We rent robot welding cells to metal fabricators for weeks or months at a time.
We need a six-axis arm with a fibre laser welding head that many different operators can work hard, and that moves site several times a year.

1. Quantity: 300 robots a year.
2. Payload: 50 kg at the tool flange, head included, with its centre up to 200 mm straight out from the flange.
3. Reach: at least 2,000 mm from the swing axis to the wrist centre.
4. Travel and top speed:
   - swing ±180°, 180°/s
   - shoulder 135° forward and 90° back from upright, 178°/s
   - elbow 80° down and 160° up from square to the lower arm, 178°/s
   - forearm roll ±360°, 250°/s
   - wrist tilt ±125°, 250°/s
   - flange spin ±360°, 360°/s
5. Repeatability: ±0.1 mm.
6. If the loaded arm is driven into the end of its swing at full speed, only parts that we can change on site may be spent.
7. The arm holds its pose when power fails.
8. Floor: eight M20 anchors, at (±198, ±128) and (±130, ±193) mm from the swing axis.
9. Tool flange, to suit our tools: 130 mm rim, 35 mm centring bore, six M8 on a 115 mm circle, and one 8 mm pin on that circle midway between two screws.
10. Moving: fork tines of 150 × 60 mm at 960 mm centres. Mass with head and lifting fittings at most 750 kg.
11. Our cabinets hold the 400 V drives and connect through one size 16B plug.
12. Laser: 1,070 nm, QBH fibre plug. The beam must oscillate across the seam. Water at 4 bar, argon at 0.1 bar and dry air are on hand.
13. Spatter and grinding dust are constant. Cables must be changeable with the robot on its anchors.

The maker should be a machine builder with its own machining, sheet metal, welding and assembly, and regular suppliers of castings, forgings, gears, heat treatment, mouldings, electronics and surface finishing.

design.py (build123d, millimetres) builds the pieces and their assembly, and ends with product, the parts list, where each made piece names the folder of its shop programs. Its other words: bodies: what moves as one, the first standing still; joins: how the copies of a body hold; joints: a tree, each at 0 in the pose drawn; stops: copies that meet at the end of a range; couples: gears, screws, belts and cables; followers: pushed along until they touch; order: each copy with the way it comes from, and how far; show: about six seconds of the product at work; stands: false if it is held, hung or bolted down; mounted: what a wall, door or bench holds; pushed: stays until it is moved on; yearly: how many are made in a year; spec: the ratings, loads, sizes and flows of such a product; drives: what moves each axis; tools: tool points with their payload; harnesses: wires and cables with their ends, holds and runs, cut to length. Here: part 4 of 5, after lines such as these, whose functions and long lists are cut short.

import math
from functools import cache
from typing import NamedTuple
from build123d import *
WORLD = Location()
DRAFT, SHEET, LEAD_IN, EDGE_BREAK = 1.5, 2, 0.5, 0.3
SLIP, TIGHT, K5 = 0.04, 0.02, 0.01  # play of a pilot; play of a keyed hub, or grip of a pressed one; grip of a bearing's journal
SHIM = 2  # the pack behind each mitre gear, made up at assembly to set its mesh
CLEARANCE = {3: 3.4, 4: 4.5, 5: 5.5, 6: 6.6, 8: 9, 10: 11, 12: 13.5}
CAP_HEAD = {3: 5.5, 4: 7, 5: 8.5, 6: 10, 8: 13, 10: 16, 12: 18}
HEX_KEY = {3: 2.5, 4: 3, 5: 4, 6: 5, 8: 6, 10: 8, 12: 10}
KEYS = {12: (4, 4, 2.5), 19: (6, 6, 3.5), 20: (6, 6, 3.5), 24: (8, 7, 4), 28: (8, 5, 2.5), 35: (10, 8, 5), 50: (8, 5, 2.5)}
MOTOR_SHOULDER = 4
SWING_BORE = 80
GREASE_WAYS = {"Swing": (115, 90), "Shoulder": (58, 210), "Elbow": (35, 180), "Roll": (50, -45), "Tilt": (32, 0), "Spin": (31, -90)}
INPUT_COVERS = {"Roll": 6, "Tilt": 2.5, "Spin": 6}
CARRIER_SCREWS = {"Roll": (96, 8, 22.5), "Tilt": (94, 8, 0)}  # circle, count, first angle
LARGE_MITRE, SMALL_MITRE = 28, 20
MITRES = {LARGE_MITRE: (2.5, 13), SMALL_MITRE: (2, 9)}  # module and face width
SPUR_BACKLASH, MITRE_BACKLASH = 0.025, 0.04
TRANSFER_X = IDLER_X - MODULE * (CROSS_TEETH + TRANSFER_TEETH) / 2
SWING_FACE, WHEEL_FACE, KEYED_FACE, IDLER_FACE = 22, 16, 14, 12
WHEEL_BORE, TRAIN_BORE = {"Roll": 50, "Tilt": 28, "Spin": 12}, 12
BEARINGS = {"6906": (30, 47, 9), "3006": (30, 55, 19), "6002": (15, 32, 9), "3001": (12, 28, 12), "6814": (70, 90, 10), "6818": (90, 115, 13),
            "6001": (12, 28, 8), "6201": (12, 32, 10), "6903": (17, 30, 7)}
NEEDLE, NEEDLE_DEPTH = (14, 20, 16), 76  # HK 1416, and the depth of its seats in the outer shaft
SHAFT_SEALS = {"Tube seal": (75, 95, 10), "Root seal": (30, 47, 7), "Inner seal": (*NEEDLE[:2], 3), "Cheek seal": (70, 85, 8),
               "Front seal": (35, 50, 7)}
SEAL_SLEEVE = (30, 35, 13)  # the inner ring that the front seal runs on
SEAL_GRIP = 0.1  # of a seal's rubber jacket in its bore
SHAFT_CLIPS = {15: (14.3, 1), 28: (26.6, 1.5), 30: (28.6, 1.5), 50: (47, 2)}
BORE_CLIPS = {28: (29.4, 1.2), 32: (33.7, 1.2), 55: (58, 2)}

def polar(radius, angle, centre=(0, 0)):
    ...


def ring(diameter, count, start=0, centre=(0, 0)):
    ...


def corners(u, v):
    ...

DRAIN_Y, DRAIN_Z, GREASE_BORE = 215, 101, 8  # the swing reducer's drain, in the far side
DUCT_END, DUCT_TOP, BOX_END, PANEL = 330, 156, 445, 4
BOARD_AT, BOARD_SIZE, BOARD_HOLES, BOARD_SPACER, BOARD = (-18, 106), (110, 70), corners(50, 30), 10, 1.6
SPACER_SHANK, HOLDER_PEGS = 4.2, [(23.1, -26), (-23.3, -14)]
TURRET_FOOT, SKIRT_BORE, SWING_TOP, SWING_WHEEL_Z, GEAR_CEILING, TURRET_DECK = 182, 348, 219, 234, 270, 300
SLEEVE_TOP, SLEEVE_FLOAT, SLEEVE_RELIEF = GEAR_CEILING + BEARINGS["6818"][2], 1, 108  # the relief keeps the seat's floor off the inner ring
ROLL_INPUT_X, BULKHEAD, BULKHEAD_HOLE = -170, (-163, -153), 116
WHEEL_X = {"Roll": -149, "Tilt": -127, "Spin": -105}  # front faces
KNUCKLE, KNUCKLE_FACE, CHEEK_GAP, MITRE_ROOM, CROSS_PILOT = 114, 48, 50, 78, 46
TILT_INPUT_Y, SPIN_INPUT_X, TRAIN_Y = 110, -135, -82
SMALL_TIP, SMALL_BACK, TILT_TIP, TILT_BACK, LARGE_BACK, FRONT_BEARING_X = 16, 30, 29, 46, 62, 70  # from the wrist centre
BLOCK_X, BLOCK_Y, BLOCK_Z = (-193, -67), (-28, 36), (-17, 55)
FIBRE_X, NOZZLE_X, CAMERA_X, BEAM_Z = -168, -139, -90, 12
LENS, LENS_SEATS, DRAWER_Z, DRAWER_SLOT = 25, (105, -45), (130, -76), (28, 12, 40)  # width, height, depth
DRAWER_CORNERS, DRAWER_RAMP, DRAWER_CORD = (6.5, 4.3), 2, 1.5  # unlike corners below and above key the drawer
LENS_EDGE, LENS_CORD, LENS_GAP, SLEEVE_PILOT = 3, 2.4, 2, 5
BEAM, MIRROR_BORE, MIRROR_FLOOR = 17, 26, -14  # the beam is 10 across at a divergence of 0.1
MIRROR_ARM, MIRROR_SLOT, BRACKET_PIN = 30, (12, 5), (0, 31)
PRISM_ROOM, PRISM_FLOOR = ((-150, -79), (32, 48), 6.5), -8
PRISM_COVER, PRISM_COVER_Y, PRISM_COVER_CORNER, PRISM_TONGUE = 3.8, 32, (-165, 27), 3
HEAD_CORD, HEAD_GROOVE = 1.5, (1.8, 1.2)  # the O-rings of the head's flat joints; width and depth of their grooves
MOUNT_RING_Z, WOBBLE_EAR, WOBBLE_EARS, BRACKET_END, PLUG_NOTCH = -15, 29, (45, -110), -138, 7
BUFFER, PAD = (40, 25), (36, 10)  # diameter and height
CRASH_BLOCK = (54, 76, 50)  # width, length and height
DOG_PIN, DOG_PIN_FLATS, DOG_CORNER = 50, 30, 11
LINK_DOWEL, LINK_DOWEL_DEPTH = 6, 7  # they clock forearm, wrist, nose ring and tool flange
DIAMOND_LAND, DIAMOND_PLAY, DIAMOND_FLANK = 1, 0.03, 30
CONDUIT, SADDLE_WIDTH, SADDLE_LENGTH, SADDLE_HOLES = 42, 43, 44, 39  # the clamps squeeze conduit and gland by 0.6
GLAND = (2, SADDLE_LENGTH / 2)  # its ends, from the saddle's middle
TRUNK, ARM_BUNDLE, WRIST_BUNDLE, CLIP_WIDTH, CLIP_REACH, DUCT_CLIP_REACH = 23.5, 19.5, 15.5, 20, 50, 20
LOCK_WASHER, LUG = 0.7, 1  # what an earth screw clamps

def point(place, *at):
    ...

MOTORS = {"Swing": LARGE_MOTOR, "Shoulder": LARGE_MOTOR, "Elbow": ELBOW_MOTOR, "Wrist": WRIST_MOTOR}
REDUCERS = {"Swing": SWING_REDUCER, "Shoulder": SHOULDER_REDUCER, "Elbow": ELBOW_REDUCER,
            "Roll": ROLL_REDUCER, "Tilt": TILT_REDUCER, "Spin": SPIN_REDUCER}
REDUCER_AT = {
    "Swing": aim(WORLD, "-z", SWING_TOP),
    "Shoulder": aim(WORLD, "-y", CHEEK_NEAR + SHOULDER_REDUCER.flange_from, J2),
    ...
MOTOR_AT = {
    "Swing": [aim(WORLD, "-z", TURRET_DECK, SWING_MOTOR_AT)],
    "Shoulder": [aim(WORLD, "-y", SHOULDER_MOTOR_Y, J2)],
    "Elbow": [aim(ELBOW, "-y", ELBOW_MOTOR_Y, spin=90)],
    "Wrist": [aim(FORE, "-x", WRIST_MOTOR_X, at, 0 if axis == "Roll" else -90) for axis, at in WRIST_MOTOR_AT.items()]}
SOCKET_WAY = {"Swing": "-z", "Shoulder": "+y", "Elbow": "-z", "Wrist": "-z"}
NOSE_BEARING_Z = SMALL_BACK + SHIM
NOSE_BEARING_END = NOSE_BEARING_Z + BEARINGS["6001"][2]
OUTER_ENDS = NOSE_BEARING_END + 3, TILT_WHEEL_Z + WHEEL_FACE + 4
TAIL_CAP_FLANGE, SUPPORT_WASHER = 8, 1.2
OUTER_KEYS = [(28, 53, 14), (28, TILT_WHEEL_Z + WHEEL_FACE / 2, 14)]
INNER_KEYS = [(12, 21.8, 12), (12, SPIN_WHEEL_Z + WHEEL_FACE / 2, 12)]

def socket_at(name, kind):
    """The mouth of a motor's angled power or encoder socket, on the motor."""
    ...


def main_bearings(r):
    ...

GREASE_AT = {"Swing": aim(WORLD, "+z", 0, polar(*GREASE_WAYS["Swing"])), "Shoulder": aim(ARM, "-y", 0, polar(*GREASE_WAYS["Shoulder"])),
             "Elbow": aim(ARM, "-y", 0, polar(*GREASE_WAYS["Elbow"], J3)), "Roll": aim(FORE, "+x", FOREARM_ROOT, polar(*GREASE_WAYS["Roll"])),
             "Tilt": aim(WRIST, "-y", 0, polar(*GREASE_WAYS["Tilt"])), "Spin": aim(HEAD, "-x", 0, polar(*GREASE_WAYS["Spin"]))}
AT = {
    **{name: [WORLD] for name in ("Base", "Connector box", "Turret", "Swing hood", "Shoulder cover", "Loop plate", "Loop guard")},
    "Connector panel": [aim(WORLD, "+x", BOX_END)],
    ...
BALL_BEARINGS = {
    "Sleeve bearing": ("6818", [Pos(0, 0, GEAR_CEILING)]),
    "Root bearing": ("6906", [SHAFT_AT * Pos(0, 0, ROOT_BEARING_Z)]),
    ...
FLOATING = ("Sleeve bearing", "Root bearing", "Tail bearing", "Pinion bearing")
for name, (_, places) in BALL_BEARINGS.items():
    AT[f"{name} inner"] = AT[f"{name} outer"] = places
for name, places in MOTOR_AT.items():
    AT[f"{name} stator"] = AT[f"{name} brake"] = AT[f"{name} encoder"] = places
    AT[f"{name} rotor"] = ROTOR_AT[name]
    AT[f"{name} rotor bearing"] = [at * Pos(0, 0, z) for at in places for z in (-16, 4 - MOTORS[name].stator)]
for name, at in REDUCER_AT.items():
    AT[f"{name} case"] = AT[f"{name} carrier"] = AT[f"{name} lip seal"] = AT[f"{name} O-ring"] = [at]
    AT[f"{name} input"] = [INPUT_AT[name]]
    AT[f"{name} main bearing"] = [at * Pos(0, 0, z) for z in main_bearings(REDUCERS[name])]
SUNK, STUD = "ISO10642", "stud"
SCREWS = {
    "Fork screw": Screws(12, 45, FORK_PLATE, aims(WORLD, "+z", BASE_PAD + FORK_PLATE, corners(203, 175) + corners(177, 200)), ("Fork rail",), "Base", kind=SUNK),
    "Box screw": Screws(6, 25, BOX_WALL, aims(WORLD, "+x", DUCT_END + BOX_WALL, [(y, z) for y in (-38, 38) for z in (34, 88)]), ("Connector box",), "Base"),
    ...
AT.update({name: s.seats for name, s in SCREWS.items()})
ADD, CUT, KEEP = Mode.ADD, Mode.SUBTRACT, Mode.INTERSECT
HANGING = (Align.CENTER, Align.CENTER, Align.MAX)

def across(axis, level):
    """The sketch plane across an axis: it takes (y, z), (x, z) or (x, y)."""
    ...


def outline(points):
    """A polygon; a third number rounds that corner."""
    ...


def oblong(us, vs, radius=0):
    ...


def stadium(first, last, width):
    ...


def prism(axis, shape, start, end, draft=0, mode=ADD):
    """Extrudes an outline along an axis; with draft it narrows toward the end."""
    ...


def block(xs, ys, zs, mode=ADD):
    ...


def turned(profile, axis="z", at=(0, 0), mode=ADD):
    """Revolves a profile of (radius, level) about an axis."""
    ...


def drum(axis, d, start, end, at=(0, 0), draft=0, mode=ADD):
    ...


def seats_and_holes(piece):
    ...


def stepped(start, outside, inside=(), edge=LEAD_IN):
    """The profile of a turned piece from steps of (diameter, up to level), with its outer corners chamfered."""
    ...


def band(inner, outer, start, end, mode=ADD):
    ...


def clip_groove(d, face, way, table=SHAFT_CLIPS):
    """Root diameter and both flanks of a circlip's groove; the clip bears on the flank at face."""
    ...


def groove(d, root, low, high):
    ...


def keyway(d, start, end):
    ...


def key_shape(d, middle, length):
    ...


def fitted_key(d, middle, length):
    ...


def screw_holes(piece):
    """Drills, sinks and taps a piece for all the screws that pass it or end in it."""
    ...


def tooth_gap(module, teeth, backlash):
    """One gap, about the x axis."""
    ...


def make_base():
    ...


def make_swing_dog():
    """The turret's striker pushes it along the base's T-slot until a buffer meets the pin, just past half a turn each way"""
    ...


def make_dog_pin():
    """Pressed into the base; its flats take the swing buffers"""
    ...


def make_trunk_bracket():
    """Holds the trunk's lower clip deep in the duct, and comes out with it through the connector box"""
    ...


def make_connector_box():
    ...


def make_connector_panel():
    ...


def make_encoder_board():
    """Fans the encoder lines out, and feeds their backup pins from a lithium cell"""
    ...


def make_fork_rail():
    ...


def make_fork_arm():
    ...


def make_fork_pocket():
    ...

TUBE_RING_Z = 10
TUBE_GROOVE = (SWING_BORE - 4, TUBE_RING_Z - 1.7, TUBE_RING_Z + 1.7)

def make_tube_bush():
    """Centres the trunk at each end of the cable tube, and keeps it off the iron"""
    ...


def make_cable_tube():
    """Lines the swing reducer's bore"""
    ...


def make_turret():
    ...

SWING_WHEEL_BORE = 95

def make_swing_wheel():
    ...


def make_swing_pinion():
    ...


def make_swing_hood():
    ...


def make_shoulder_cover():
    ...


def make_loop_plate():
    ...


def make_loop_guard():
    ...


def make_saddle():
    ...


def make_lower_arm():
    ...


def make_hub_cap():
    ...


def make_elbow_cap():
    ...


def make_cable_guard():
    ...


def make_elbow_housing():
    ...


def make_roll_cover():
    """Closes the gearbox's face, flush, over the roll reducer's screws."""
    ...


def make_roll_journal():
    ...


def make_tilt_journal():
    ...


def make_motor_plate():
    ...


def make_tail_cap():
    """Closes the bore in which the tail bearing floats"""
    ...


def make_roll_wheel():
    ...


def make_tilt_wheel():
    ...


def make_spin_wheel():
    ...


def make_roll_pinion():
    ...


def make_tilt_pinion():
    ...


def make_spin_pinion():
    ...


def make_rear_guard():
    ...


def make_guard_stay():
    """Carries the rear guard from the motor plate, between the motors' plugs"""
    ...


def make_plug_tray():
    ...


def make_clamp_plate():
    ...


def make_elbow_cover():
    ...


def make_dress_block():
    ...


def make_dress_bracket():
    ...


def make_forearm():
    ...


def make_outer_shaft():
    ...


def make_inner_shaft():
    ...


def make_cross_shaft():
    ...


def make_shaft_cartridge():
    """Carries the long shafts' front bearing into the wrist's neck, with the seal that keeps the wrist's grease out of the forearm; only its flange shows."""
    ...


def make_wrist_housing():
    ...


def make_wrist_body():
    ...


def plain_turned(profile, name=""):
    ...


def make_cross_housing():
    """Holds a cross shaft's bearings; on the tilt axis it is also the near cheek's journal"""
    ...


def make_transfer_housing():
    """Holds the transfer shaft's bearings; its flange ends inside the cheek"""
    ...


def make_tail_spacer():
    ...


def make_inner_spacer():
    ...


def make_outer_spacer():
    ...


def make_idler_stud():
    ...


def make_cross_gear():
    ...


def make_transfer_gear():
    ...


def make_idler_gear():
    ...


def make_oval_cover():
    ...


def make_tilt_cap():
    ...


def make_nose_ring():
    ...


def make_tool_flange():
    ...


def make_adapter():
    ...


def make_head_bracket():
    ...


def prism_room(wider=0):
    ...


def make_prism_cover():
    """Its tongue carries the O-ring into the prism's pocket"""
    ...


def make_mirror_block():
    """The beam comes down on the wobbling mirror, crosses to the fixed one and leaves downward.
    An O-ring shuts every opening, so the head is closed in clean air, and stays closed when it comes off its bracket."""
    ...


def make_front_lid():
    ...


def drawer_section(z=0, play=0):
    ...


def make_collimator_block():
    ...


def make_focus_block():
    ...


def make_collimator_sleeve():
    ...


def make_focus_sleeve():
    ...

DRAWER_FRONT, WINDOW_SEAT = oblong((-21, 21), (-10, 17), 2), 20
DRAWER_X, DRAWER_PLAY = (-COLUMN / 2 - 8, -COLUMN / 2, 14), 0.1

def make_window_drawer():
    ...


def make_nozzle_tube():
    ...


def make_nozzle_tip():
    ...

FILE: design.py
# ================================================================ bought: motors
def octagon(half, diagonal):
    cut = diagonal * math.sqrt(2) - half
    return [(half, cut), (cut, half), (-cut, half), (-half, cut), (-half, -cut), (-cut, -half), (cut, -half), (half, -cut)]


def motor_section(m):
    return octagon(m.square / 2, (m.circle - CAP_HEAD[m.screw]) / 2 - 3)


def motor_socket(name, kind):
    m = MOTORS[name]
    size = m.socket if kind == "power" else 16
    with Locations(socket_at(name, kind)):
        Cylinder(size / 2, 30, align=HANGING)
        with Locations((-m.socket / 2, 0, -8)):
            Box(m.socket, size - 4, 20, align=HANGING)


def stator(name):
    m = MOTORS[name]
    with BuildPart() as case:
        prism("z", octagon(m.square / 2, m.circle / 2 + m.screw + 1), -m.flange, 0)
        prism("z", motor_section(m), -m.stator, -m.flange)
        turned(stepped(-1, [(m.pilot - SLIP, 3)]))
        motor_socket(name, "power")
        if SOCKET_WAY[name] == "-z":
            motor_socket(name, "encoder")
        drum("z", m.shaft + 7, -m.stator, 3, mode=CUT)
        drum("z", 2 * m.shaft + 2, 4 - m.stator, -4, mode=CUT)
        drum("z", 0.6 * m.square, 16 - m.stator, -16, mode=CUT)
        with Locations(*ring(m.circle, 4, 45)):
            Cylinder(CLEARANCE[m.screw] / 2, m.flange, align=HANGING, mode=CUT)
    return case.part


def rotor(name):
    m = MOTORS[name]
    with BuildPart() as shaft:
        turned(stepped(-m.stator - m.brake - 12, [(10, -m.stator - m.brake + 6), (m.shaft, -m.stator - 14), (0.55 * m.square, -m.stator - 8),
                                                  (m.shaft + 6 - SLIP, 16.05 - m.stator), (m.shaft + 12, 20 - m.stator), (0.6 * m.square - 1.5, -20),
                                                  (m.shaft + 12, -16.05), (m.shaft + 6 - SLIP, MOTOR_SHOULDER), (m.shaft - TIGHT, m.shaft_length)]))
        fitted_key(m.shaft, m.shaft_length / 2 + 4, m.shaft_length - 15)
        screw_holes(f"{name} rotor")
    return shaft.part


def rotor_bearing(name):
    return plain_turned(stepped(0, [(2 * MOTORS[name].shaft + 2, 12)], [(MOTORS[name].shaft + 6, 12)]))


def brake(name):
    m = MOTORS[name]
    with BuildPart() as case:
        prism("z", motor_section(m), -m.stator - m.brake, -m.stator)
        if SOCKET_WAY[name] != "-z":
            motor_socket(name, "encoder")
        drum("z", m.shaft + 2, -m.stator - m.brake, -m.stator, mode=CUT)
        drum("z", 0.55 * m.square + 4, -m.stator - 14.3, -m.stator, mode=CUT)
    return case.part


def encoder(name):
    m = MOTORS[name]
    face = -m.stator - m.brake
    return plain_turned([(6, face), (0.4 * m.square, face), (0.38 * m.square, face - m.encoder, 5), (0, face - m.encoder), (0, face - 14), (6, face - 14)])


# ================================================================ bought: reducers
MAIN_BEARING, LIP_SEAL, O_RING_CORD, INPUT_DEPTH = 8, 5, 2.5, 41


def reducer_case(name):
    r = REDUCERS[name]
    with BuildPart() as case:
        turned(stepped(0, [(r.body - SLIP, r.flange_from), (r.flange, r.flange_to), (r.body - SLIP, r.case)], [(r.carrier + 1, r.case)]))
        for z in main_bearings(r):
            drum("z", r.carrier + 10, z, z + MAIN_BEARING, mode=CUT)
        drum("z", r.carrier + 10, r.case - LIP_SEAL, r.case, mode=CUT)
        band(r.body - 4, r.body + 1, r.o_ring_at - 1.7, r.o_ring_at + 1.7, CUT)
        if name in INPUT_COVERS:  # a cover with the input's outer bearing
            band(r.input, r.carrier + 5, -INPUT_COVERS[name], -0.5)
            band(r.carrier + 1, r.carrier + 5, -1, 1)
            with Locations(REDUCER_AT[name].inverse() * GREASE_AT[name]):
                Hole(GREASE_BORE / 2)
        if name == "Tilt":  # the grease leaves sideways, under the cap
            prism("z", stadium(GREASE_WAYS[name][0], r.body / 2, GREASE_BORE), 0, -INPUT_COVERS[name], mode=CUT)
        if name in CARRIER_SCREWS:
            with Locations(*ring(*CARRIER_SCREWS[name])):
                Hole(7.5)
        screw_holes(f"{name} case")
    return case.part


def reducer_carrier(name):
    r = REDUCERS[name]
    with BuildPart() as carrier:
        turned(stepped(0, [(r.carrier - SLIP, r.height)]))
        for z in main_bearings(r):
            band(r.carrier - 4 - SLIP, r.carrier + 1, z - 0.03, z + MAIN_BEARING + 0.03, CUT)
        drum("z", r.input, 0, INPUT_DEPTH, mode=CUT)
        if name == "Swing":
            drum("z", SWING_BORE, 0, r.height, mode=CUT)
            drum("z", 134, 0, 7, mode=CUT)
            drum("z", 104, r.height - 4, r.height, mode=CUT)
        else:
            drum("z", r.input + 8, 29.95, 36.05, mode=CUT)
        if name == "Roll":
            drum("z", 42, 0, r.height, mode=CUT)
        if name == "Tilt":
            turned(stepped(r.height - 1, [(MITRE_ROOM - SLIP, r.height + 4)], [(50, r.height + 4)]))
            drum("z", r.input, 0, r.height, mode=CUT)
            drum("z", r.input + 6, r.height - 2, r.height, mode=CUT)
        if name in GREASE_AT:
            with Locations(REDUCER_AT[name].inverse() * GREASE_AT[name]):
                Hole(GREASE_BORE / 2)
        seats_and_holes(f"{name} carrier")
    return carrier.part


def reducer_input(name):
    """The input gear or sleeve; its teeth inside the unit aren't drawn."""
    r = REDUCERS[name]
    d = r.input - SLIP
    journal = [(d, 30), (d + 7, 36), (d, 40)]
    with BuildPart() as gear:
        if name == "Swing":  # the centre gear goes in from above, and runs between the unit's own bearing and the one in the turret
            seat, foot = SWING_TOP - SWING_WHEEL_Z, INPUT_DEPTH - SLIP
            turned(stepped(SWING_TOP - SLEEVE_TOP + 1, [(BEARINGS["6818"][0] + TIGHT, SWING_TOP - GEAR_CEILING), (SWING_WHEEL_BORE - SLIP, seat),
                                                         (130, 6), (d, foot)], [(SWING_BORE, foot)]))
        elif name == "Roll":
            seat = ROLL_INPUT_X - WHEEL_X["Roll"]
            turned(stepped(seat - WHEEL_FACE - 4, [(50 - TIGHT, seat), (58, -7), *journal], [(38, 40)]))
            groove(50, *clip_groove(50, seat - WHEEL_FACE, -1))
            fitted_key(50, seat - WHEEL_FACE / 2, 15)
        elif name == "Tilt":
            seat = TILT_INPUT_Y - TILT_BACK - SHIM
            turned(stepped(-INPUT_COVERS[name], [*journal[:2], (d, seat), (20 - TIGHT, TILT_INPUT_Y - TILT_TIP)]))
            fitted_key(20, seat + SHIM + 8.5, 14)
        elif name == "Spin":
            apex = SPIN_INPUT_X - TRANSFER_X
            turned(stepped(apex + SMALL_TIP, [(12 - TIGHT, apex + SMALL_BACK + SHIM), *journal]))
            fitted_key(12, apex + (SMALL_TIP + SMALL_BACK) / 2, 12)
        else:
            m = MOTORS[name]
            start = point(REDUCER_AT[name].inverse() * MOTOR_AT[name][0], 0, 0, MOTOR_SHOULDER).Z
            turned(stepped(start, journal, [(m.shaft, start + m.shaft_length - 2), (0, 40)]))
            keyway(m.shaft, start, start + m.shaft_length - 2)
        screw_holes(f"{name} input")
    return gear.part


def main_bearing(name):
    d = REDUCERS[name].carrier
    return plain_turned(stepped(0, [(d + 10, MAIN_BEARING)], [(d - 4, MAIN_BEARING)], 0.3))


def shaft_seal(inner, outer, start, width):
    a, b = inner / 2, outer / 2
    return plain_turned([(b, start), (b, start + width), (a + 1, start + width), (a, start + width / 2), (a, start + 1), (a + 1.5, start + 1),
                         (a + 2, start + width - 1.5), (b - 1.5, start + width - 1.5), (b - 1.5, start)])


def lip_seal(name):
    r = REDUCERS[name]
    return shaft_seal(r.carrier, r.carrier + 10, r.case - LIP_SEAL, LIP_SEAL)


def cord_ring(root, level):
    """An O-ring in a groove 2 deep, which squeezes it by a fifth."""
    with BuildPart() as seal:
        with Locations((0, 0, level)):
            Torus((root + O_RING_CORD) / 2, O_RING_CORD / 2)
    return seal.part


def o_ring(name):
    return cord_ring(REDUCERS[name].body - 4, REDUCERS[name].o_ring_at)


def oil_seal(name):
    inner, outer, width = SHAFT_SEALS[name]
    return shaft_seal(inner, outer + SEAL_GRIP, 0, width)


# ================================================================ bought: gears, bearings and fasteners
def mitre_gear(name, teeth, hub, back, hole, keyed_from=0, grooves=()):
    """A straight mitre gear; the origin is the apex of its pitch cone"""
    module, width = MITRES[teeth]
    pitch = module * teeth / 2
    cone = pitch * math.sqrt(2)
    toe = 1 - width / cone
    tip, root = polar(module, -45, (pitch, pitch)), polar(1.8 * module, 135, (pitch, pitch))
    heel = Plane((0, 0, 2 * pitch), (1, 0, -1), (1, 0, 1)) * tooth_gap(module, teeth * math.sqrt(2), MITRE_BACKLASH)
    with BuildPart() as gear:
        turned([(hole / 2, root[1] * toe), (root[0] * toe, root[1] * toe), (tip[0] * toe, tip[1] * toe), tip, root,
                (hub / 2, root[1]), (hub / 2, back), (hole / 2 + 0.3, back), (hole / 2, back - 0.3)])
        gap = loft([scale(heel, f, about=(0, 0, 0), mode=Mode.PRIVATE).face() for f in (toe - 0.05, 1.05)], ruled=True, mode=Mode.PRIVATE)
        with PolarLocations(0, teeth, 180 / teeth):
            add(gap, mode=CUT)
        keyway(hole, keyed_from, back)
        for sizes in grooves:
            groove(hole, *sizes)
        screw_holes(name)
    return gear.part


def make_shaft_mitre():
    """Its bore also holds the inner shaft's nose bearing, between two circlips."""
    grooves = [clip_groove(28, NOSE_BEARING_Z, -1, BORE_CLIPS), clip_groove(28, NOSE_BEARING_END, 1, BORE_CLIPS)]
    return mitre_gear("Shaft mitre", LARGE_MITRE, 42, LARGE_BACK, 28, OUTER_ENDS[0], grooves)


def make_tilt_mitre():
    return mitre_gear("Tilt mitre", LARGE_MITRE, 42, TILT_BACK, 20)


def make_small_mitre():
    return mitre_gear("Small mitre", SMALL_MITRE, 24, SMALL_BACK, 12)


def bearing_ring(name, inner):
    """One ring of a sealed bearing. A floating outer ring is held by the row of balls, which is drawn as a bead"""
    d, outside, width = BEARINGS[BALL_BEARINGS[name][0]]
    race, ball = d + 0.3 * (outside - d), 0.08 * (outside - d)
    with BuildPart() as part:
        turned(stepped(0, [(race if inner else outside, width)], [(d if inner else race + 0.06, width)], 0.3))
        if name in FLOATING:
            with Locations((0, 0, width / 2)):
                Torus(race / 2, ball if inner else ball + 0.03, mode=Mode.ADD if inner else CUT)
    return part.part


def make_needle_bearing():
    """Its thin cup is oversize, and takes its size when it is pressed home in an N6 seat"""
    d, outside, width = NEEDLE
    return plain_turned(stepped(0, [(outside + 3 * TIGHT, width)], [(d + SLIP, width)], 0.3))


def make_seal_sleeve():
    d, outside, width = SEAL_SLEEVE
    return plain_turned(stepped(0, [(outside, width)], [(d, width)], 0.3))


def shim_pack(d, outside, notched=False):
    """A notch lets it pass the key that a reducer comes with."""
    with BuildPart() as pack:
        band(d + 0.1, outside, 0, SHIM)
        if notched:
            keyway(d, 0, SHIM)
    return pack.part


def circlip(d, table=SHAFT_CLIPS):
    root, thickness = table[d]
    with BuildPart() as clip:
        band(*sorted((root, d + math.copysign(0.06 * d + 2, d - root))), 0, thickness)
        block((-d, 0), (-1.5, 1.5), (0, thickness), CUT)
    return clip.part


def key(sizes):
    d, _, length = sizes
    with BuildPart() as bar:
        prism("z", corners(KEYS[d][0] / 2, length / 2) if d == TRAIN_BORE else key_shape(d, 0, length), 0, KEYS[d][1])
    return bar.part


def washer(hole, outside, thickness):
    return plain_turned(oblong((hole / 2, outside / 2), (0, thickness)))


def dowel(length, d=8):
    return plain_turned(stepped(0, [(d, length)]))


def diamond_pin(shank, head, d=8):
    """Its round shank is pressed in; its head is relieved along x, so that it locates along y alone"""
    land, length = DIAMOND_LAND / 2, shank + head
    waist = land + d / 2 * math.tan(math.radians(DIAMOND_FLANK))
    with BuildPart() as pin:
        turned(stepped(0, [(d + TIGHT, shank), (d - DIAMOND_PLAY, length)]))
        for side in (-1, 1):
            prism("z", [(side * x, y) for x, y in ((land, d / 2), (waist, 0), (land, -d / 2), (d, -d / 2), (d, d / 2))], shank, length, mode=CUT)
    return pin.part


@cache
def screw_shape(kind, size, length):
    r, head = size / 2, CAP_HEAD[size] / 2
    shank = [(0, -length), (r - 0.4, -length), (r, 0.4 - length)]
    top, crown = {"ISO4762": (size, [(r, 0), (head, 0), (head, 0.9 * size), (head - 0.1 * size, size)]),
                  SUNK: (0, [(r, -0.62 * size), (1.12 * size, 0)])}.get(kind, (0, [(r, 0)]))
    with BuildPart() as bolt:
        turned([*shank, *crown, (0, top)])
        prism("z", ring(HEX_KEY[size] * (1.15 if top else 0.7), 6), top, top - 0.55 * size, mode=CUT)
    return bolt.part


def buffer(name, d, height):
    """Polyurethane, bonded to a steel plate with a stud."""
    r, length = SCREWS[name].size / 2, SCREWS[name].length
    return plain_turned([(0, -length), (r - 0.4, -length), (r, 0.4 - length), (r, 0), (d / 2, 0), (d / 2, height, 5), (0, height)])


def make_swing_buffer():
    """Aluminium honeycomb between two steel plates, with a nut in the back one; it is changed after a crash"""
    width, length, height = CRASH_BLOCK
    with BuildPart() as core:
        prism("z", [(-width / 2, 0, DOG_CORNER), (width / 2, 0, DOG_CORNER), (width / 2, length), (-width / 2, length)], -height / 2, height / 2)
        screw_holes("Swing buffer")
    return core.part


def screw(name):
    s = SCREWS[name]
    return screw_shape(s.kind, s.size, s.length)


# ================================================================ bought: wiring hardware
def pipe_clip(size):
    """A lined clip after DIN 3016 round a bundle that runs along y, its tab on z = 0."""
    reach, centre = CLIP_REACH, (0, SHEET / 2)
    with BuildPart() as clip:
        drum("y", size + 2 * SHEET, -CLIP_WIDTH / 2, CLIP_WIDTH / 2, centre)
        prism("z", [(0, -CLIP_WIDTH / 2), (reach + 9, -CLIP_WIDTH / 2, 6), (reach + 9, CLIP_WIDTH / 2, 6), (0, CLIP_WIDTH / 2)], 0, SHEET)
        drum("y", size, -CLIP_WIDTH, CLIP_WIDTH, centre, mode=CUT)
        drum("z", CLEARANCE[6], 0, SHEET, (reach, 0), mode=CUT)
    return clip.part


def make_duct_clip():
    """A lined P-clip that stands on its tab"""
    centre, end = (0, TRUNK / 2 + SHEET), DUCT_CLIP_REACH + 8
    with BuildPart() as clip:
        drum("y", TRUNK + 2 * SHEET, -CLIP_WIDTH / 2, CLIP_WIDTH / 2, centre)
        prism("z", [(0, -CLIP_WIDTH / 2), (end, -CLIP_WIDTH / 2, 6), (end, CLIP_WIDTH / 2, 6), (0, CLIP_WIDTH / 2)], 0, SHEET)
        drum("y", TRUNK, -CLIP_WIDTH, CLIP_WIDTH, centre, mode=CUT)
        screw_holes("Duct clip")
    return clip.part


def make_conduit_gland():
    """Shares a saddle with the conduit's end; the saddle closes it on the cables, so that each loop keeps its length."""
    outside = stepped(GLAND[0], [(CONDUIT + 0.6, GLAND[1])], edge=1)[:-2]
    with BuildPart() as gland:
        turned([*outside, *((ARM_BUNDLE / 2, end, 4) for end in GLAND[::-1])], "y", (0, CONDUIT / 2))
    return gland.part


def make_board_spacer():
    return washer(3, SPACER_SHANK, PANEL + BOARD_SPACER)


def make_base_socket():
    """Size 16B bulkhead housing; the leads leave its angled insert sideways."""
    with BuildPart() as socket:
        prism("z", oblong((-22, 22), (-58, 58), 4), 0, 4)
        prism("z", oblong((-19, 19), (-44, 44), 4), 4, 24)
        prism("z", oblong((-17.5, 17.5), (-42.5, 42.5), 3), -66, 0)
        for side in (-1, 1):
            drum("y", 6, side * 40, side * 46, (0, 18))
        screw_holes("Base socket")
    return socket.part


def make_supply_plug():
    with BuildPart() as hood:
        prism("z", oblong((-21.5, 21.5), (-46.5, 46.5), 5), 10, 122)
        prism("x", [(47, 70), (22, 123), (47, 123)], -30, 30, mode=CUT)
        prism("z", oblong((-19.05, 19.05), (-44.05, 44.05), 4), 10, 24, mode=CUT)
        drum("y", 6.1, -47, 47, (0, 18), mode=CUT)
        turned(stepped(121, [(38, 140), (25, 232)], edge=2), at=(0, -24))
    return hood.part


# ================================================================ bought: optics
def lens():
    return plain_turned([(0, 0), (LENS / 2 - 0.03, 0), (LENS / 2 - 0.03, 3), (LENS / 2 - 2, 3), (5, 4, 40), (0, 4)])


def make_lens_ring():
    with BuildPart() as seal:
        with Locations((0, 0, LENS_GAP / 2)):
            Torus((LENS - LENS_CORD) / 2, LENS_CORD / 2)
    return seal.part


def make_fibre_socket():
    """QBH receiver with its locking ring and dust cap."""
    with BuildPart() as socket:
        turned(stepped(-7, [(32, 0), (48, 30), (51, 56), (36, 64)], [(20, 56), (0, 64)], 0.8))
        block((-31, -20), (-6, 6), (4, 44))
        with Locations(Rot(0, 0, -45) * Pos(25, 0, 16)):
            Box(8, 10, 24)
        for z in (12, 36):  # its lock's screw heads
            drum("x", 6, -31, -34, (0, z))
    return socket.part


def slanted_mirror(middle, side):
    """The coated face lies on the mount's axis, where the bores cross; the glass is on that side of it."""
    with Locations(Pos(0, 0, middle) * Rot(0, 0, 45) * Pos(0, side, 0)):
        Box(24, 2, 24)


def mirror_spigot(*steps):
    turned(stepped(11 - BLOCK_Y[1], steps, edge=1))
    groove(MIRROR_BORE, MIRROR_BORE - 4, MOUNT_RING_Z - 1.7, MOUNT_RING_Z + 1.7)


def make_wobble_unit():
    """Mirror galvanometer in its can."""
    with BuildPart() as unit:
        mirror_spigot((MIRROR_BORE - SLIP, 0), (48, 78), (12, 88))
        for angle in WOBBLE_EARS:
            prism("z", Rot(0, 0, angle) * stadium(0, WOBBLE_EAR, 11), 0, 4)
        slanted_mirror(-BLOCK_Y[1], 1)
        screw_holes("Wobble unit")
    return unit.part


def make_fixed_mirror():
    """Its arm fits the block's slot and sets the 45 degrees; the galvanometer's zero trims what is left."""
    with BuildPart() as unit:
        mirror_spigot((MIRROR_BORE - SLIP, -0.5))
        prism("z", stadium(0, MIRROR_ARM, MIRROR_SLOT[0] - SLIP), -MIRROR_SLOT[1], -0.5)
        slanted_mirror(-BLOCK_Y[1], -1)
        screw_holes("Fixed mirror")
    return unit.part


def make_camera_prism():
    low, high = PRISM_ROOM[1]
    with BuildPart() as glass:
        prism("y", [(NOZZLE_X - 7, low + 1), (CAMERA_X - 7, low + 1), (CAMERA_X + 7, high - 1), (NOZZLE_X + 7, high - 1)], PRISM_FLOOR, -PRISM_FLOOR)
    return glass.part


def make_viewing_tube():
    return plain_turned(stepped(-6, [(14, 0), (34, 14), (31, 82)], [(10, 70), (0, 82)]))


def make_purge_valve():
    """Meters the dry air that keeps dust out between lens and window."""
    with BuildPart() as valve:
        turned(stepped(-3.5, [(5, 0), (10, 22), (14, 42), (9, 50)]))
        drum("y", 11, 0, 28, (0, 33))
        drum("y", 6, 0, 28, (0, 33), mode=CUT)
        drum("z", 2.5, -4, 33, mode=CUT)
    return valve.part


def make_purge_vent():
    """Lets the purge air out above the window, so that none reaches the argon."""
    return plain_turned(stepped(-3.5, [(5, 0), (8, 5)], [(2.5, 5)]))


def make_window_ring():
    """Drawn free: its lip stands 0.3 above the slot's roof."""
    inner, outer, top = 8.5, WINDOW_SEAT / 2 - TIGHT, DRAWER_SLOT[1] / 2 - 2 + 0.3
    return plain_turned([(inner, 0), (outer, 0), (outer, top - 0.6), (outer - 0.6, top), (inner, top)])


def laid_ring(plane, points, cord):
    """An O-ring that is stretched round a tongue."""
    with BuildPart() as seal:
        path = (plane * outline(points)).outer_wire()
        sweep(Plane(path @ 0, z_dir=path % 0) * Face(Wire.make_circle(cord / 2)), path)
    return seal.part

def make_drawer_o_ring():
    return laid_ring(across("x", DRAWER_X[1] + 0.4 * DRAWER_CORD), drawer_section(play=DRAWER_PLAY - 0.4 * DRAWER_CORD), DRAWER_CORD)


def make_cover_o_ring():
    return laid_ring(across("y", PRISM_COVER_Y - HEAD_GROOVE[1] / 2), prism_room(HEAD_CORD / 2), HEAD_CORD)


def make_joint_o_ring():
    with BuildPart() as seal:
        with Locations((0, 0, -HEAD_GROOVE[1] / 2)):
            Torus((LENS + HEAD_CORD) / 2, HEAD_CORD / 2)
    return seal.part


def make_hose_fitting():
    with BuildPart() as elbow:
        turned(stepped(-3.5, [(5, 0), (9, 13)]))
        drum("y", 8, 0, 14, (0, 8))
        drum("y", 4, 0, 14, (0, 8), mode=CUT)
        drum("z", 2.5, -4, 8, mode=CUT)
    return elbow.part


def placed(name, piece):
    return [at * piece for at in AT[name]]


def screwed(name):
    return placed(name, screw(name))


if __name__ == "__main__":
    assembly = Compound(children=[
        AT["Base"][0] * make_base(),  # Base-1
        AT["Connector box"][0] * make_connector_box(),  # Connector box-1
        AT["Turret"][0] * make_turret(),  # Turret-1
        AT["Swing hood"][0] * make_swing_hood(),  # Swing hood-1
        AT["Shoulder cover"][0] * make_shoulder_cover(),  # Shoulder cover-1
        AT["Loop plate"][0] * make_loop_plate(),  # Loop plate-1
        AT["Loop guard"][0] * make_loop_guard(),  # Loop guard-1
        AT["Connector panel"][0] * make_connector_panel(),  # Connector panel-1
        AT["Base socket"][0] * make_base_socket(),  # Base socket-1
        AT["Supply plug"][0] * make_supply_plug(),  # Supply plug-1
        AT["Encoder board"][0] * make_encoder_board(),  # Encoder board-1
        *placed("Board spacer", make_board_spacer()),  # Board spacer
        *placed("Fork rail", make_fork_rail()),  # Fork rail
        *placed("Fork arm", make_fork_arm()),  # Fork arm
        *placed("Fork pocket", make_fork_pocket()),  # Fork pocket
        AT["Cable tube"][0] * make_cable_tube(),  # Cable tube-1
        AT["Tube O-ring"][0] * cord_ring(TUBE_GROOVE[0], TUBE_RING_Z),  # Tube O-ring-1
        AT["Tube seal"][0] * oil_seal("Tube seal"),  # Tube seal-1
        AT["Root seal"][0] * oil_seal("Root seal"),  # Root seal-1
        AT["Inner seal"][0] * oil_seal("Inner seal"),  # Inner seal-1
        AT["Cheek seal"][0] * oil_seal("Cheek seal"),  # Cheek seal-1
        AT["Front seal"][0] * oil_seal("Front seal"),  # Front seal-1
        AT["Seal sleeve"][0] * make_seal_sleeve(),  # Seal sleeve-1
        AT["Swing dog"][0] * make_swing_dog(),  # Swing dog-1
        AT["Dog pin"][0] * make_dog_pin(),  # Dog pin-1
        *placed("Swing buffer", make_swing_buffer()),  # Swing buffer
        *placed("Shoulder buffer", buffer("Shoulder buffer", *BUFFER)),  # Shoulder buffer
        AT["Elbow buffer"][0] * buffer("Elbow buffer", *BUFFER),  # Elbow buffer-1
        AT["Arm buffer"][0] * buffer("Arm buffer", *PAD),  # Arm buffer-1
        *placed("Tube bush", make_tube_bush()),  # Tube bush
        AT["Swing wheel"][0] * make_swing_wheel(),  # Swing wheel-1
        AT["Swing pinion"][0] * make_swing_pinion(),  # Swing pinion-1
        AT["Swing washer"][0] * washer(8.4, 44, 3),  # Swing washer-1
        AT["Lower arm"][0] * make_lower_arm(),  # Lower arm-1
        *placed("Hub cap", make_hub_cap()),  # Hub cap
        AT["Elbow cap"][0] * make_elbow_cap(),  # Elbow cap-1
        AT["Cable guard"][0] * make_cable_guard(),  # Cable guard-1
        *placed("Saddle", make_saddle()),  # Saddle
        *placed("Conduit gland", make_conduit_gland()),  # Conduit gland
        AT["Conduit clip"][0] * pipe_clip(CONDUIT),  # Conduit clip-1
        AT["Trunk clip"][0] * pipe_clip(TRUNK),  # Trunk clip-1
        AT["Trunk bracket"][0] * make_trunk_bracket(),  # Trunk bracket-1
        AT["Duct clip"][0] * make_duct_clip(),  # Duct clip-1
        AT["Wrist cable clip"][0] * pipe_clip(WRIST_BUNDLE),  # Wrist cable clip-1
        *placed("Earth lock washer", washer(6.4, 11, LOCK_WASHER)),  # Earth lock washer
        AT["Elbow housing"][0] * make_elbow_housing(),  # Elbow housing-1
        AT["Elbow cover"][0] * make_elbow_cover(),  # Elbow cover-1
        AT["Rear guard"][0] * make_rear_guard(),  # Rear guard-1
        AT["Plug tray"][0] * make_plug_tray(),  # Plug tray-1
        AT["Clamp plate"][0] * make_clamp_plate(),  # Clamp plate-1
        *placed("Dress block", make_dress_block()),  # Dress block
        AT["Dress bracket"][0] * make_dress_bracket(),  # Dress bracket-1
        AT["Motor plate"][0] * make_motor_plate(),  # Motor plate-1
        AT["Plate dowel"][0] * dowel(20),  # Plate dowel-1
        AT["Plate diamond pin"][0] * diamond_pin(10, 10),  # Plate diamond pin-1
        AT["Roll wheel"][0] * make_roll_wheel(),  # Roll wheel-1
        AT["Tilt wheel"][0] * make_tilt_wheel(),  # Tilt wheel-1
        AT["Spin wheel"][0] * make_spin_wheel(),  # Spin wheel-1
        AT["Roll pinion"][0] * make_roll_pinion(),  # Roll pinion-1
        AT["Tilt pinion"][0] * make_tilt_pinion(),  # Tilt pinion-1
        AT["Spin pinion"][0] * make_spin_pinion(),  # Spin pinion-1
        AT["Roll journal"][0] * make_roll_journal(),  # Roll journal-1
        AT["Tilt journal"][0] * make_tilt_journal(),  # Tilt journal-1
        AT["Pinion washer"][0] * washer(6.6, 26, 4),  # Pinion washer-1
        AT["Roll cover"][0] * make_roll_cover(),  # Roll cover-1
        AT["Tail spacer"][0] * make_tail_spacer(),  # Tail spacer-1
        AT["Roll circlip"][0] * circlip(50),  # Roll circlip-1
        AT["Tilt circlip"][0] * circlip(28),  # Tilt circlip-1
        *placed("Shaft circlip", circlip(15)),  # Shaft circlip
        AT["Tail washer"][0] * washer(6.4, 18, 1.6),  # Tail washer-1
        AT["Tail cap"][0] * make_tail_cap(),  # Tail cap-1
        AT["Guard stay"][0] * make_guard_stay(),  # Guard stay-1
        AT["Forearm"][0] * make_forearm(),  # Forearm-1
        *placed("Link dowel", dowel(2 * LINK_DOWEL_DEPTH - 2, LINK_DOWEL)),  # Link dowel
        *placed("Link diamond pin", diamond_pin(LINK_DOWEL_DEPTH - 1, LINK_DOWEL_DEPTH - 1, LINK_DOWEL)),  # Link diamond pin
        AT["Outer shaft"][0] * make_outer_shaft(),  # Outer shaft-1
        AT["Inner shaft"][0] * make_inner_shaft(),  # Inner shaft-1
        AT["Shaft cartridge"][0] * make_shaft_cartridge(),  # Shaft cartridge-1
        AT["Shaft mitre"][0] * make_shaft_mitre(),  # Shaft mitre-1
        *placed("Outer key", key(OUTER_KEYS[0])),  # Outer key
        *placed("Needle bearing", make_needle_bearing()),  # Needle bearing
        AT["Support washer"][0] * washer(12.1, 18, SUPPORT_WASHER),  # Support washer-1
        *placed("Small key", key(INNER_KEYS[0])),  # Small key
        *placed("Nose circlip", circlip(28, BORE_CLIPS)),  # Nose circlip
        AT["Shaft shim"][0] * shim_pack(28, 40),  # Shaft shim-1
        AT["Tilt shim"][0] * shim_pack(20, 28, notched=True),  # Tilt shim-1
        AT["Spin shim"][0] * shim_pack(12, 18, notched=True),  # Spin shim-1
        *placed("Small shim", shim_pack(12, 18)),  # Small shim
        *placed("Wrist washer", washer(8.4, 18, 3)),  # Wrist washer
        AT["Front circlip"][0] * circlip(30),  # Front circlip-1
        AT["Cartridge circlip"][0] * circlip(55, BORE_CLIPS),  # Cartridge circlip-1
        AT["Wrist housing"][0] * make_wrist_housing(),  # Wrist housing-1
        AT["Wrist body"][0] * make_wrist_body(),  # Wrist body-1
        AT["Oval cover"][0] * make_oval_cover(),  # Oval cover-1
        AT["Tilt mitre"][0] * make_tilt_mitre(),  # Tilt mitre-1
        *placed("Small mitre", make_small_mitre()),  # Small mitre
        AT["Tilt washer"][0] * washer(6.6, 26, 2),  # Tilt washer-1
        *placed("Mitre washer", washer(4.3, 16, 2.5)),  # Mitre washer
        AT["Cross housing"][0] * make_cross_housing(),  # Cross housing-1
        AT["Transfer housing"][0] * make_transfer_housing(),  # Transfer housing-1
        *placed("Cross shaft", make_cross_shaft()),  # Cross shaft
        *placed("Inner spacer", make_inner_spacer()),  # Inner spacer
        *placed("Outer spacer", make_outer_spacer()),  # Outer spacer
        *placed("Housing circlip", circlip(32, BORE_CLIPS)),  # Housing circlip
        AT["Cross gear"][0] * make_cross_gear(),  # Cross gear-1
        AT["Transfer gear"][0] * make_transfer_gear(),  # Transfer gear-1
        *placed("Gear washer", washer(4.3, 16, 2)),  # Gear washer
        AT["Idler gear"][0] * make_idler_gear(),  # Idler gear-1
        AT["Idler stud"][0] * make_idler_stud(),  # Idler stud-1
        AT["Idler washer"][0] * washer(5.3, 15, 1.2),  # Idler washer-1
        AT["Tilt cap"][0] * make_tilt_cap(),  # Tilt cap-1
        AT["Nose ring"][0] * make_nose_ring(),  # Nose ring-1
        AT["Tool flange"][0] * make_tool_flange(),  # Tool flange-1
        *placed("Tool dowel", diamond_pin(11, 5)),  # Tool dowel
        AT["Adapter"][0] * make_adapter(),  # Adapter-1
        AT["Head bracket"][0] * make_head_bracket(),  # Head bracket-1
        AT["Mirror block"][0] * make_mirror_block(),  # Mirror block-1
        AT["Collimator block"][0] * make_collimator_block(),  # Collimator block-1
        AT["Focus block"][0] * make_focus_block(),  # Focus block-1
        AT["Camera prism"][0] * make_camera_prism(),  # Camera prism-1
        AT["Prism cover"][0] * make_prism_cover(),  # Prism cover-1
        AT["Cover O-ring"][0] * make_cover_o_ring(),  # Cover O-ring-1
        *placed("Joint O-ring", make_joint_o_ring()),  # Joint O-ring
        *placed("Mount O-ring", cord_ring(MIRROR_BORE - 4, MOUNT_RING_Z)),  # Mount O-ring
        AT["Front lid"][0] * make_front_lid(),  # Front lid-1
        *placed("Window drawer", make_window_drawer()),  # Window drawer
        *placed("Window", washer(0, WINDOW_SEAT - 0.1, 2)),  # Window
        *placed("Window ring", make_window_ring()),  # Window ring
        *placed("Drawer O-ring", make_drawer_o_ring()),  # Drawer O-ring
        AT["Collimating lens"][0] * lens(),  # Collimating lens-1
        AT["Focus lens"][0] * lens(),  # Focus lens-1
        *placed("Lens ring", make_lens_ring()),  # Lens ring
        AT["Collimator sleeve"][0] * make_collimator_sleeve(),  # Collimator sleeve-1
        AT["Focus sleeve"][0] * make_focus_sleeve(),  # Focus sleeve-1
        AT["Purge vent"][0] * make_purge_vent(),  # Purge vent-1
        AT["Fibre socket"][0] * make_fibre_socket(),  # Fibre socket-1
        AT["Wobble unit"][0] * make_wobble_unit(),  # Wobble unit-1
        AT["Fixed mirror"][0] * make_fixed_mirror(),  # Fixed mirror-1
        AT["Viewing tube"][0] * make_viewing_tube(),  # Viewing tube-1
        *placed("Hose fitting", make_hose_fitting()),  # Hose fitting
        AT["Purge valve"][0] * make_purge_valve(),  # Purge valve-1
        AT["Nozzle tube"][0] * make_nozzle_tube(),  # Nozzle tube-1
        AT["Nozzle tip"][0] * make_nozzle_tip(),  # Nozzle tip-1
        AT["Sleeve bearing inner"][0] * bearing_ring("Sleeve bearing", inner=True),  # Sleeve bearing inner-1
        AT["Sleeve bearing outer"][0] * bearing_ring("Sleeve bearing", inner=False),  # Sleeve bearing outer-1
        AT["Root bearing inner"][0] * bearing_ring("Root bearing", inner=True),  # Root bearing inner-1
        AT["Root bearing outer"][0] * bearing_ring("Root bearing", inner=False),  # Root bearing outer-1
        AT["Front bearing inner"][0] * bearing_ring("Front bearing", inner=True),  # Front bearing inner-1
        AT["Front bearing outer"][0] * bearing_ring("Front bearing", inner=False),  # Front bearing outer-1
        AT["Tail bearing inner"][0] * bearing_ring("Tail bearing", inner=True),  # Tail bearing inner-1
        AT["Tail bearing outer"][0] * bearing_ring("Tail bearing", inner=False),  # Tail bearing outer-1
        AT["Nose bearing inner"][0] * bearing_ring("Nose bearing", inner=True),  # Nose bearing inner-1
        AT["Nose bearing outer"][0] * bearing_ring("Nose bearing", inner=False),  # Nose bearing outer-1
        *placed("Pinion bearing inner", bearing_ring("Pinion bearing", inner=True)),  # Pinion bearing inner
        *placed("Pinion bearing outer", bearing_ring("Pinion bearing", inner=False)),  # Pinion bearing outer
        *placed("Cross bearing inner", bearing_ring("Cross bearing", inner=True)),  # Cross bearing inner
        *placed("Cross bearing outer", bearing_ring("Cross bearing", inner=False)),  # Cross bearing outer
        AT["Idler bearing inner"][0] * bearing_ring("Idler bearing", inner=True),  # Idler bearing inner-1
        AT["Idler bearing outer"][0] * bearing_ring("Idler bearing", inner=False),  # Idler bearing outer-1
        AT["Cheek bearing inner"][0] * bearing_ring("Cheek bearing", inner=True),  # Cheek bearing inner-1
        AT["Cheek bearing outer"][0] * bearing_ring("Cheek bearing", inner=False),  # Cheek bearing outer-1
        AT["Swing stator"][0] * stator("Swing"),  # Swing stator-1
        AT["Swing brake"][0] * brake("Swing"),  # Swing brake-1
        AT["Swing encoder"][0] * encoder("Swing"),  # Swing encoder-1
        AT["Swing rotor"][0] * rotor("Swing"),  # Swing rotor-1
        *placed("Swing rotor bearing", rotor_bearing("Swing")),  # Swing rotor bearing
        AT["Shoulder stator"][0] * stator("Shoulder"),  # Shoulder stator-1
        AT["Shoulder brake"][0] * brake("Shoulder"),  # Shoulder brake-1
        AT["Shoulder encoder"][0] * encoder("Shoulder"),  # Shoulder encoder-1
        AT["Shoulder rotor"][0] * rotor("Shoulder"),  # Shoulder rotor-1
        *placed("Shoulder rotor bearing", rotor_bearing("Shoulder")),  # Shoulder rotor bearing
        AT["Elbow stator"][0] * stator("Elbow"),  # Elbow stator-1
        AT["Elbow brake"][0] * brake("Elbow"),  # Elbow brake-1
        AT["Elbow encoder"][0] * encoder("Elbow"),  # Elbow encoder-1
        AT["Elbow rotor"][0] * rotor("Elbow"),  # Elbow rotor-1
        *placed("Elbow rotor bearing", rotor_bearing("Elbow")),  # Elbow rotor bearing
        *placed("Wrist stator", stator("Wrist")),  # Wrist stator
        *placed("Wrist brake", brake("Wrist")),  # Wrist brake
        *placed("Wrist encoder", encoder("Wrist")),  # Wrist encoder
        *placed("Wrist rotor", rotor("Wrist")),  # Wrist rotor
        *placed("Wrist rotor bearing", rotor_bearing("Wrist")),  # Wrist rotor bearing
        AT["Swing case"][0] * reducer_case("Swing"),  # Swing case-1
        AT["Swing carrier"][0] * reducer_carrier("Swing"),  # Swing carrier-1
        AT["Swing lip seal"][0] * lip_seal("Swing"),  # Swing lip seal-1
        AT["Swing O-ring"][0] * o_ring("Swing"),  # Swing O-ring-1
        AT["Swing input"][0] * reducer_input("Swing"),  # Swing input-1
        *placed("Swing main bearing", main_bearing("Swing")),  # Swing main bearing
        AT["Shoulder case"][0] * reducer_case("Shoulder"),  # Shoulder case-1
        AT["Shoulder carrier"][0] * reducer_carrier("Shoulder"),  # Shoulder carrier-1
        AT["Shoulder lip seal"][0] * lip_seal("Shoulder"),  # Shoulder lip seal-1
        AT["Shoulder O-ring"][0] * o_ring("Shoulder"),  # Shoulder O-ring-1
        AT["Shoulder input"][0] * reducer_input("Shoulder"),  # Shoulder input-1
        *placed("Shoulder main bearing", main_bearing("Shoulder")),  # Shoulder main bearing
        AT["Elbow case"][0] * reducer_case("Elbow"),  # Elbow case-1
        AT["Elbow carrier"][0] * reducer_carrier("Elbow"),  # Elbow carrier-1
        AT["Elbow lip seal"][0] * lip_seal("Elbow"),  # Elbow lip seal-1
        AT["Elbow O-ring"][0] * o_ring("Elbow"),  # Elbow O-ring-1
        AT["Elbow input"][0] * reducer_input("Elbow"),  # Elbow input-1
        *placed("Elbow main bearing", main_bearing("Elbow")),  # Elbow main bearing
        AT["Roll case"][0] * reducer_case("Roll"),  # Roll case-1
        AT["Roll carrier"][0] * reducer_carrier("Roll"),  # Roll carrier-1
        AT["Roll lip seal"][0] * lip_seal("Roll"),  # Roll lip seal-1
        AT["Roll O-ring"][0] * o_ring("Roll"),  # Roll O-ring-1
        AT["Roll input"][0] * reducer_input("Roll"),  # Roll input-1
        *placed("Roll main bearing", main_bearing("Roll")),  # Roll main bearing
        AT["Tilt case"][0] * reducer_case("Tilt"),  # Tilt case-1
        AT["Tilt carrier"][0] * reducer_carrier("Tilt"),  # Tilt carrier-1
        AT["Tilt lip seal"][0] * lip_seal("Tilt"),  # Tilt lip seal-1
        AT["Tilt O-ring"][0] * o_ring("Tilt"),  # Tilt O-ring-1
        AT["Tilt input"][0] * reducer_input("Tilt"),  # Tilt input-1
        *placed("Tilt main bearing", main_bearing("Tilt")),  # Tilt main bearing
        AT["Spin case"][0] * reducer_case("Spin"),  # Spin case-1
        AT["Spin carrier"][0] * reducer_carrier("Spin"),  # Spin carrier-1
        AT["Spin lip seal"][0] * lip_seal("Spin"),  # Spin lip seal-1
        AT["Spin O-ring"][0] * o_ring("Spin"),  # Spin O-ring-1
        AT["Spin input"][0] * reducer_input("Spin"),  # Spin input-1
        *placed("Spin main bearing", main_bearing("Spin")),  # Spin main bearing
        *screwed("Fork screw"),  # Fork screw
        *screwed("Box screw"),  # Box screw
        *screwed("Panel screw"),  # Panel screw
        *screwed("Socket screw"),  # Socket screw
        *screwed("Board screw"),  # Board screw
        *screwed("Base screw"),  # Base screw
        *screwed("Duct clip screw"),  # Duct clip screw
        *screwed("Trunk bracket screw"),  # Trunk bracket screw
        *screwed("Swing buffer screw"),  # Swing buffer screw
        *screwed("Swing case screw"),  # Swing case screw
        *screwed("Swing wheel screw"),  # Swing wheel screw
        *screwed("Swing pinion screw"),  # Swing pinion screw
        *screwed("Swing motor screw"),  # Swing motor screw
        *screwed("Shoulder case screw"),  # Shoulder case screw
        *screwed("Shoulder motor screw"),  # Shoulder motor screw
        *screwed("Swing grease plug"),  # Swing grease plug
        *screwed("Swing drain plug"),  # Swing drain plug
        *screwed("Shoulder grease plug"),  # Shoulder grease plug
        *screwed("Shoulder drain plug"),  # Shoulder drain plug
        *screwed("Hood screw"),  # Hood screw
        *screwed("Shoulder cover screw"),  # Shoulder cover screw
        *screwed("Loop plate screw"),  # Loop plate screw
        *screwed("Loop guard screw"),  # Loop guard screw
        *screwed("Loop clamp screw"),  # Loop clamp screw
        *screwed("Wall clip screw"),  # Wall clip screw
        *screwed("Base earth screw"),  # Base earth screw
        *screwed("Turret earth screw"),  # Turret earth screw
        *screwed("Lower arm earth screw"),  # Lower arm earth screw
        *screwed("Elbow housing earth screw"),  # Elbow housing earth screw
        *screwed("Shoulder hub screw"),  # Shoulder hub screw
        *screwed("Hub cap screw"),  # Hub cap screw
        *screwed("Elbow hub screw"),  # Elbow hub screw
        *screwed("Elbow cap screw"),  # Elbow cap screw
        *screwed("Arm clamp screw"),  # Arm clamp screw
        *screwed("Elbow case screw"),  # Elbow case screw
        *screwed("Elbow motor screw"),  # Elbow motor screw
        *screwed("Elbow grease plug"),  # Elbow grease plug
        *screwed("Elbow drain plug"),  # Elbow drain plug
        *screwed("Roll case screw"),  # Roll case screw
        *screwed("Roll cover screw"),  # Roll cover screw
        *screwed("Forearm screw"),  # Forearm screw
        *screwed("Roll drain plug"),  # Roll drain plug
        *screwed("Motor plate screw"),  # Motor plate screw
        *screwed("Gearbox grease plug"),  # Gearbox grease plug
        *screwed("Tail screw"),  # Tail screw
        *screwed("Tail cap screw"),  # Tail cap screw
        *screwed("Stay screw"),  # Stay screw
        *screwed("Guard top screw"),  # Guard top screw
        *screwed("Wrist motor screw"),  # Wrist motor screw
        *screwed("Journal screw"),  # Journal screw
        *screwed("Spin pinion screw"),  # Spin pinion screw
        *screwed("Rear guard screw"),  # Rear guard screw
        *screwed("Elbow cover screw"),  # Elbow cover screw
        *screwed("Dress block screw"),  # Dress block screw
        *screwed("Dress bracket screw"),  # Dress bracket screw
        *screwed("Clamp plate screw"),  # Clamp plate screw
        *screwed("Elbow clamp screw"),  # Elbow clamp screw
        *screwed("Wrist clip screw"),  # Wrist clip screw
        *screwed("Top clamp screw"),  # Top clamp screw
        *screwed("Wrist screw"),  # Wrist screw
        *screwed("Tilt carrier screw"),  # Tilt carrier screw
        *screwed("Tilt case screw"),  # Tilt case screw
        *screwed("Tilt cap screw"),  # Tilt cap screw
        *screwed("Tilt grease plug"),  # Tilt grease plug
        *screwed("Tilt drain plug"),  # Tilt drain plug
        *screwed("Spin grease plug"),  # Spin grease plug
        *screwed("Spin drain plug"),  # Spin drain plug
        *screwed("Train grease plug"),  # Train grease plug
        *screwed("Cross housing screw"),  # Cross housing screw
        *screwed("Transfer housing screw"),  # Transfer housing screw
        *screwed("Gear screw"),  # Gear screw
        *screwed("Inner mitre screw"),  # Inner mitre screw
        *screwed("Cross mitre screw"),  # Cross mitre screw
        *screwed("Spin mitre screw"),  # Spin mitre screw
        *screwed("Tilt mitre screw"),  # Tilt mitre screw
        *screwed("Mitre set screw"),  # Mitre set screw
        *screwed("Idler screw"),  # Idler screw
        *screwed("Oval cover screw"),  # Oval cover screw
        *screwed("Spin case screw"),  # Spin case screw
        *screwed("Flange screw"),  # Flange screw
        *screwed("Adapter screw"),  # Adapter screw
        *screwed("Bracket screw"),  # Bracket screw
        *screwed("Block screw"),  # Block screw
        *screwed("Wobble screw"),  # Wobble screw
        *screwed("Prism cover screw"),  # Prism cover screw
        *screwed("Lid screw"),  # Lid screw
        *screwed("Collimator screw"),  # Collimator screw
        *screwed("Focus screw"),  # Focus screw
        *screwed("Upper drawer screw"),  # Upper drawer screw
        *screwed("Lower drawer screw"),  # Lower drawer screw
        *screwed("Water plug"),  # Water plug
        *screwed("Focus water plug"),  # Focus water plug
        *screwed("Mirror screw"),  # Mirror screw
    ])


# ================================================================ pieces
BLUE, BLACK, SILVER = "#1f78d8 paint", "black paint", "aluminium"
CAST_ALLOY, BAR_ALLOY, SHEET_ALLOY = "aluminium A356", "aluminium 6061-T6", "aluminium 5052-H32"
MILD, SHEET_STEEL, GEAR_STEEL, SHAFT_STEEL = "mild steel S235", "steel DC01", "case-hardening steel 16MnCr5", "alloy steel 42CrMo4"


def made(material, finish, *names):
    return {name: {"folder": name.lower().replace(" ", "_"), "material": material, "finish": finish} for name in names}


def bought(what, grams, finish="steel", **more):
    return {"bought": what, "grams": round(grams, 1), "finish": finish, **more}


def thread(d, pitch, place, depth, male=False):
    return {"male": male, "d": d, "pitch": pitch, "from": place.position, "to": point(place, 0, 0, -depth)}


def studded(name, what, grams, finish, **more):
    s = SCREWS[name]
    return bought(f"{what} M{s.size}x{s.length}", grams, finish, threads=[thread(s.size, s.pitch, WORLD, s.length, True)], **more)


PIECES = {
    **made("cast iron", BLUE, "Base"),
    **made("ductile iron", BLUE, "Turret", "Lower arm"),
    **made(CAST_ALLOY, BLUE, "Connector box", "Elbow housing", "Forearm", "Wrist housing", "Wrist body"),
    **made(MILD, BLACK, "Fork rail", "Fork arm", "Fork pocket"),
    **made(MILD, BLUE, "Connector panel", "Trunk bracket", "Loop plate", "Clamp plate", "Dress bracket"),
    **made(SHAFT_STEEL, BLUE, "Swing dog"),
    **made(SHAFT_STEEL, "blackened steel", "Dog pin"),
    **made(SHEET_STEEL, BLUE, "Swing hood", "Shoulder cover", "Loop guard", "Saddle", "Cable guard", "Rear guard", "Plug tray", "Elbow cover"),
    **made(SHEET_ALLOY, BLUE, "Hub cap", "Elbow cap"),
    **made(SHEET_ALLOY, SILVER, "Front lid"),
    **made(BAR_ALLOY, BLUE, "Motor plate", "Tail cap", "Guard stay", "Dress block", "Shaft cartridge", "Oval cover", "Tilt cap", "Nose ring", "Roll cover"),
    **made(BAR_ALLOY, SILVER, "Adapter", "Head bracket", "Mirror block", "Collimator block", "Focus block", "Window drawer", "Nozzle tube",
           "Collimator sleeve", "Focus sleeve", "Prism cover"),
    **made(GEAR_STEEL, "steel", "Swing wheel", "Swing pinion", "Roll wheel", "Tilt wheel", "Spin wheel", "Roll pinion", "Tilt pinion", "Spin pinion",
           "Cross gear", "Idler gear", "Transfer gear"),
    **made(SHAFT_STEEL, "steel", "Outer shaft", "Cross shaft", "Idler stud", "Roll journal", "Tilt journal"),
    **made("hardened shaft steel", "steel", "Inner shaft"),
    **made("steel C45", "steel", "Cable tube", "Cross housing", "Transfer housing", "Inner spacer", "Outer spacer", "Tail spacer"),
    **made("steel C45", "nickel", "Tool flange"),
    **made("copper", "nickel", "Nozzle tip"),
    **made("FR4", "green plastic", "Encoder board"),
    **made("acetal (POM)", "white plastic", "Tube bush"),
    "Shaft mitre": bought("lapped mitre gear, module 2.5, 28 teeth, carburised, bore 28 with keyway, two circlip grooves and M5 hole", 330),
    "Tilt mitre": bought("lapped mitre gear, module 2.5, 28 teeth, carburised, bore 20 with keyway", 270),
    "Small mitre": bought("lapped mitre gear, module 2, 20 teeth, carburised, bore 12 with keyway", 65),
    **{name: bought(f"pack of shim rings DIN 988 {size}, {SHIM} thick in steps of 0.05", grams)
       for name, size, grams in (("Shaft shim", "28x40", 10), ("Small shim", "12x18", 2.2),
                                 ("Tilt shim", "20x28, notched", 4.4), ("Spin shim", "12x18, notched", 2.1))},
    **{name: bought(f"radial shaft seal {d}x{outside}x{width}", (outside ** 2 - d ** 2) * width / 970, "black rubber", material="rubber NBR")
       for name, (d, outside, width) in SHAFT_SEALS.items()},
    "Seal sleeve": bought("hardened bearing inner ring IR {}x{}x{}, ground free of lead".format(*SEAL_SLEEVE), 25),
    "Tube O-ring": bought("O-ring 76x2.5", 1.5, "black rubber", material="rubber NBR"),
    "Outer key": bought("parallel key DIN 6885-3 A 8x5x14", 4),
    "Needle bearing": bought("sealed drawn-cup needle bearing HK 1416-2RS, {}x{}x{}".format(*NEEDLE), 13),
    "Support washer": bought(f"support washer DIN 988 S 12x18x{SUPPORT_WASHER}", 1.3),
    "Small key": bought("parallel key DIN 6885 B 4x4x12", 1.5),
    **{name: bought(f"circlip DIN {size}", grams, "blackened steel", material="spring steel", flexible=True) for name, size, grams in (
        ("Roll circlip", "471 50x2", 10), ("Tilt circlip", "471 28x1.5", 3), ("Front circlip", "471 30x1.5", 3), ("Shaft circlip", "471 15x1", 0.7),
        ("Cartridge circlip", "472 55x2", 8), ("Housing circlip", "472 32x1.2", 2), ("Nose circlip", "472 28x1.2", 1.8))},
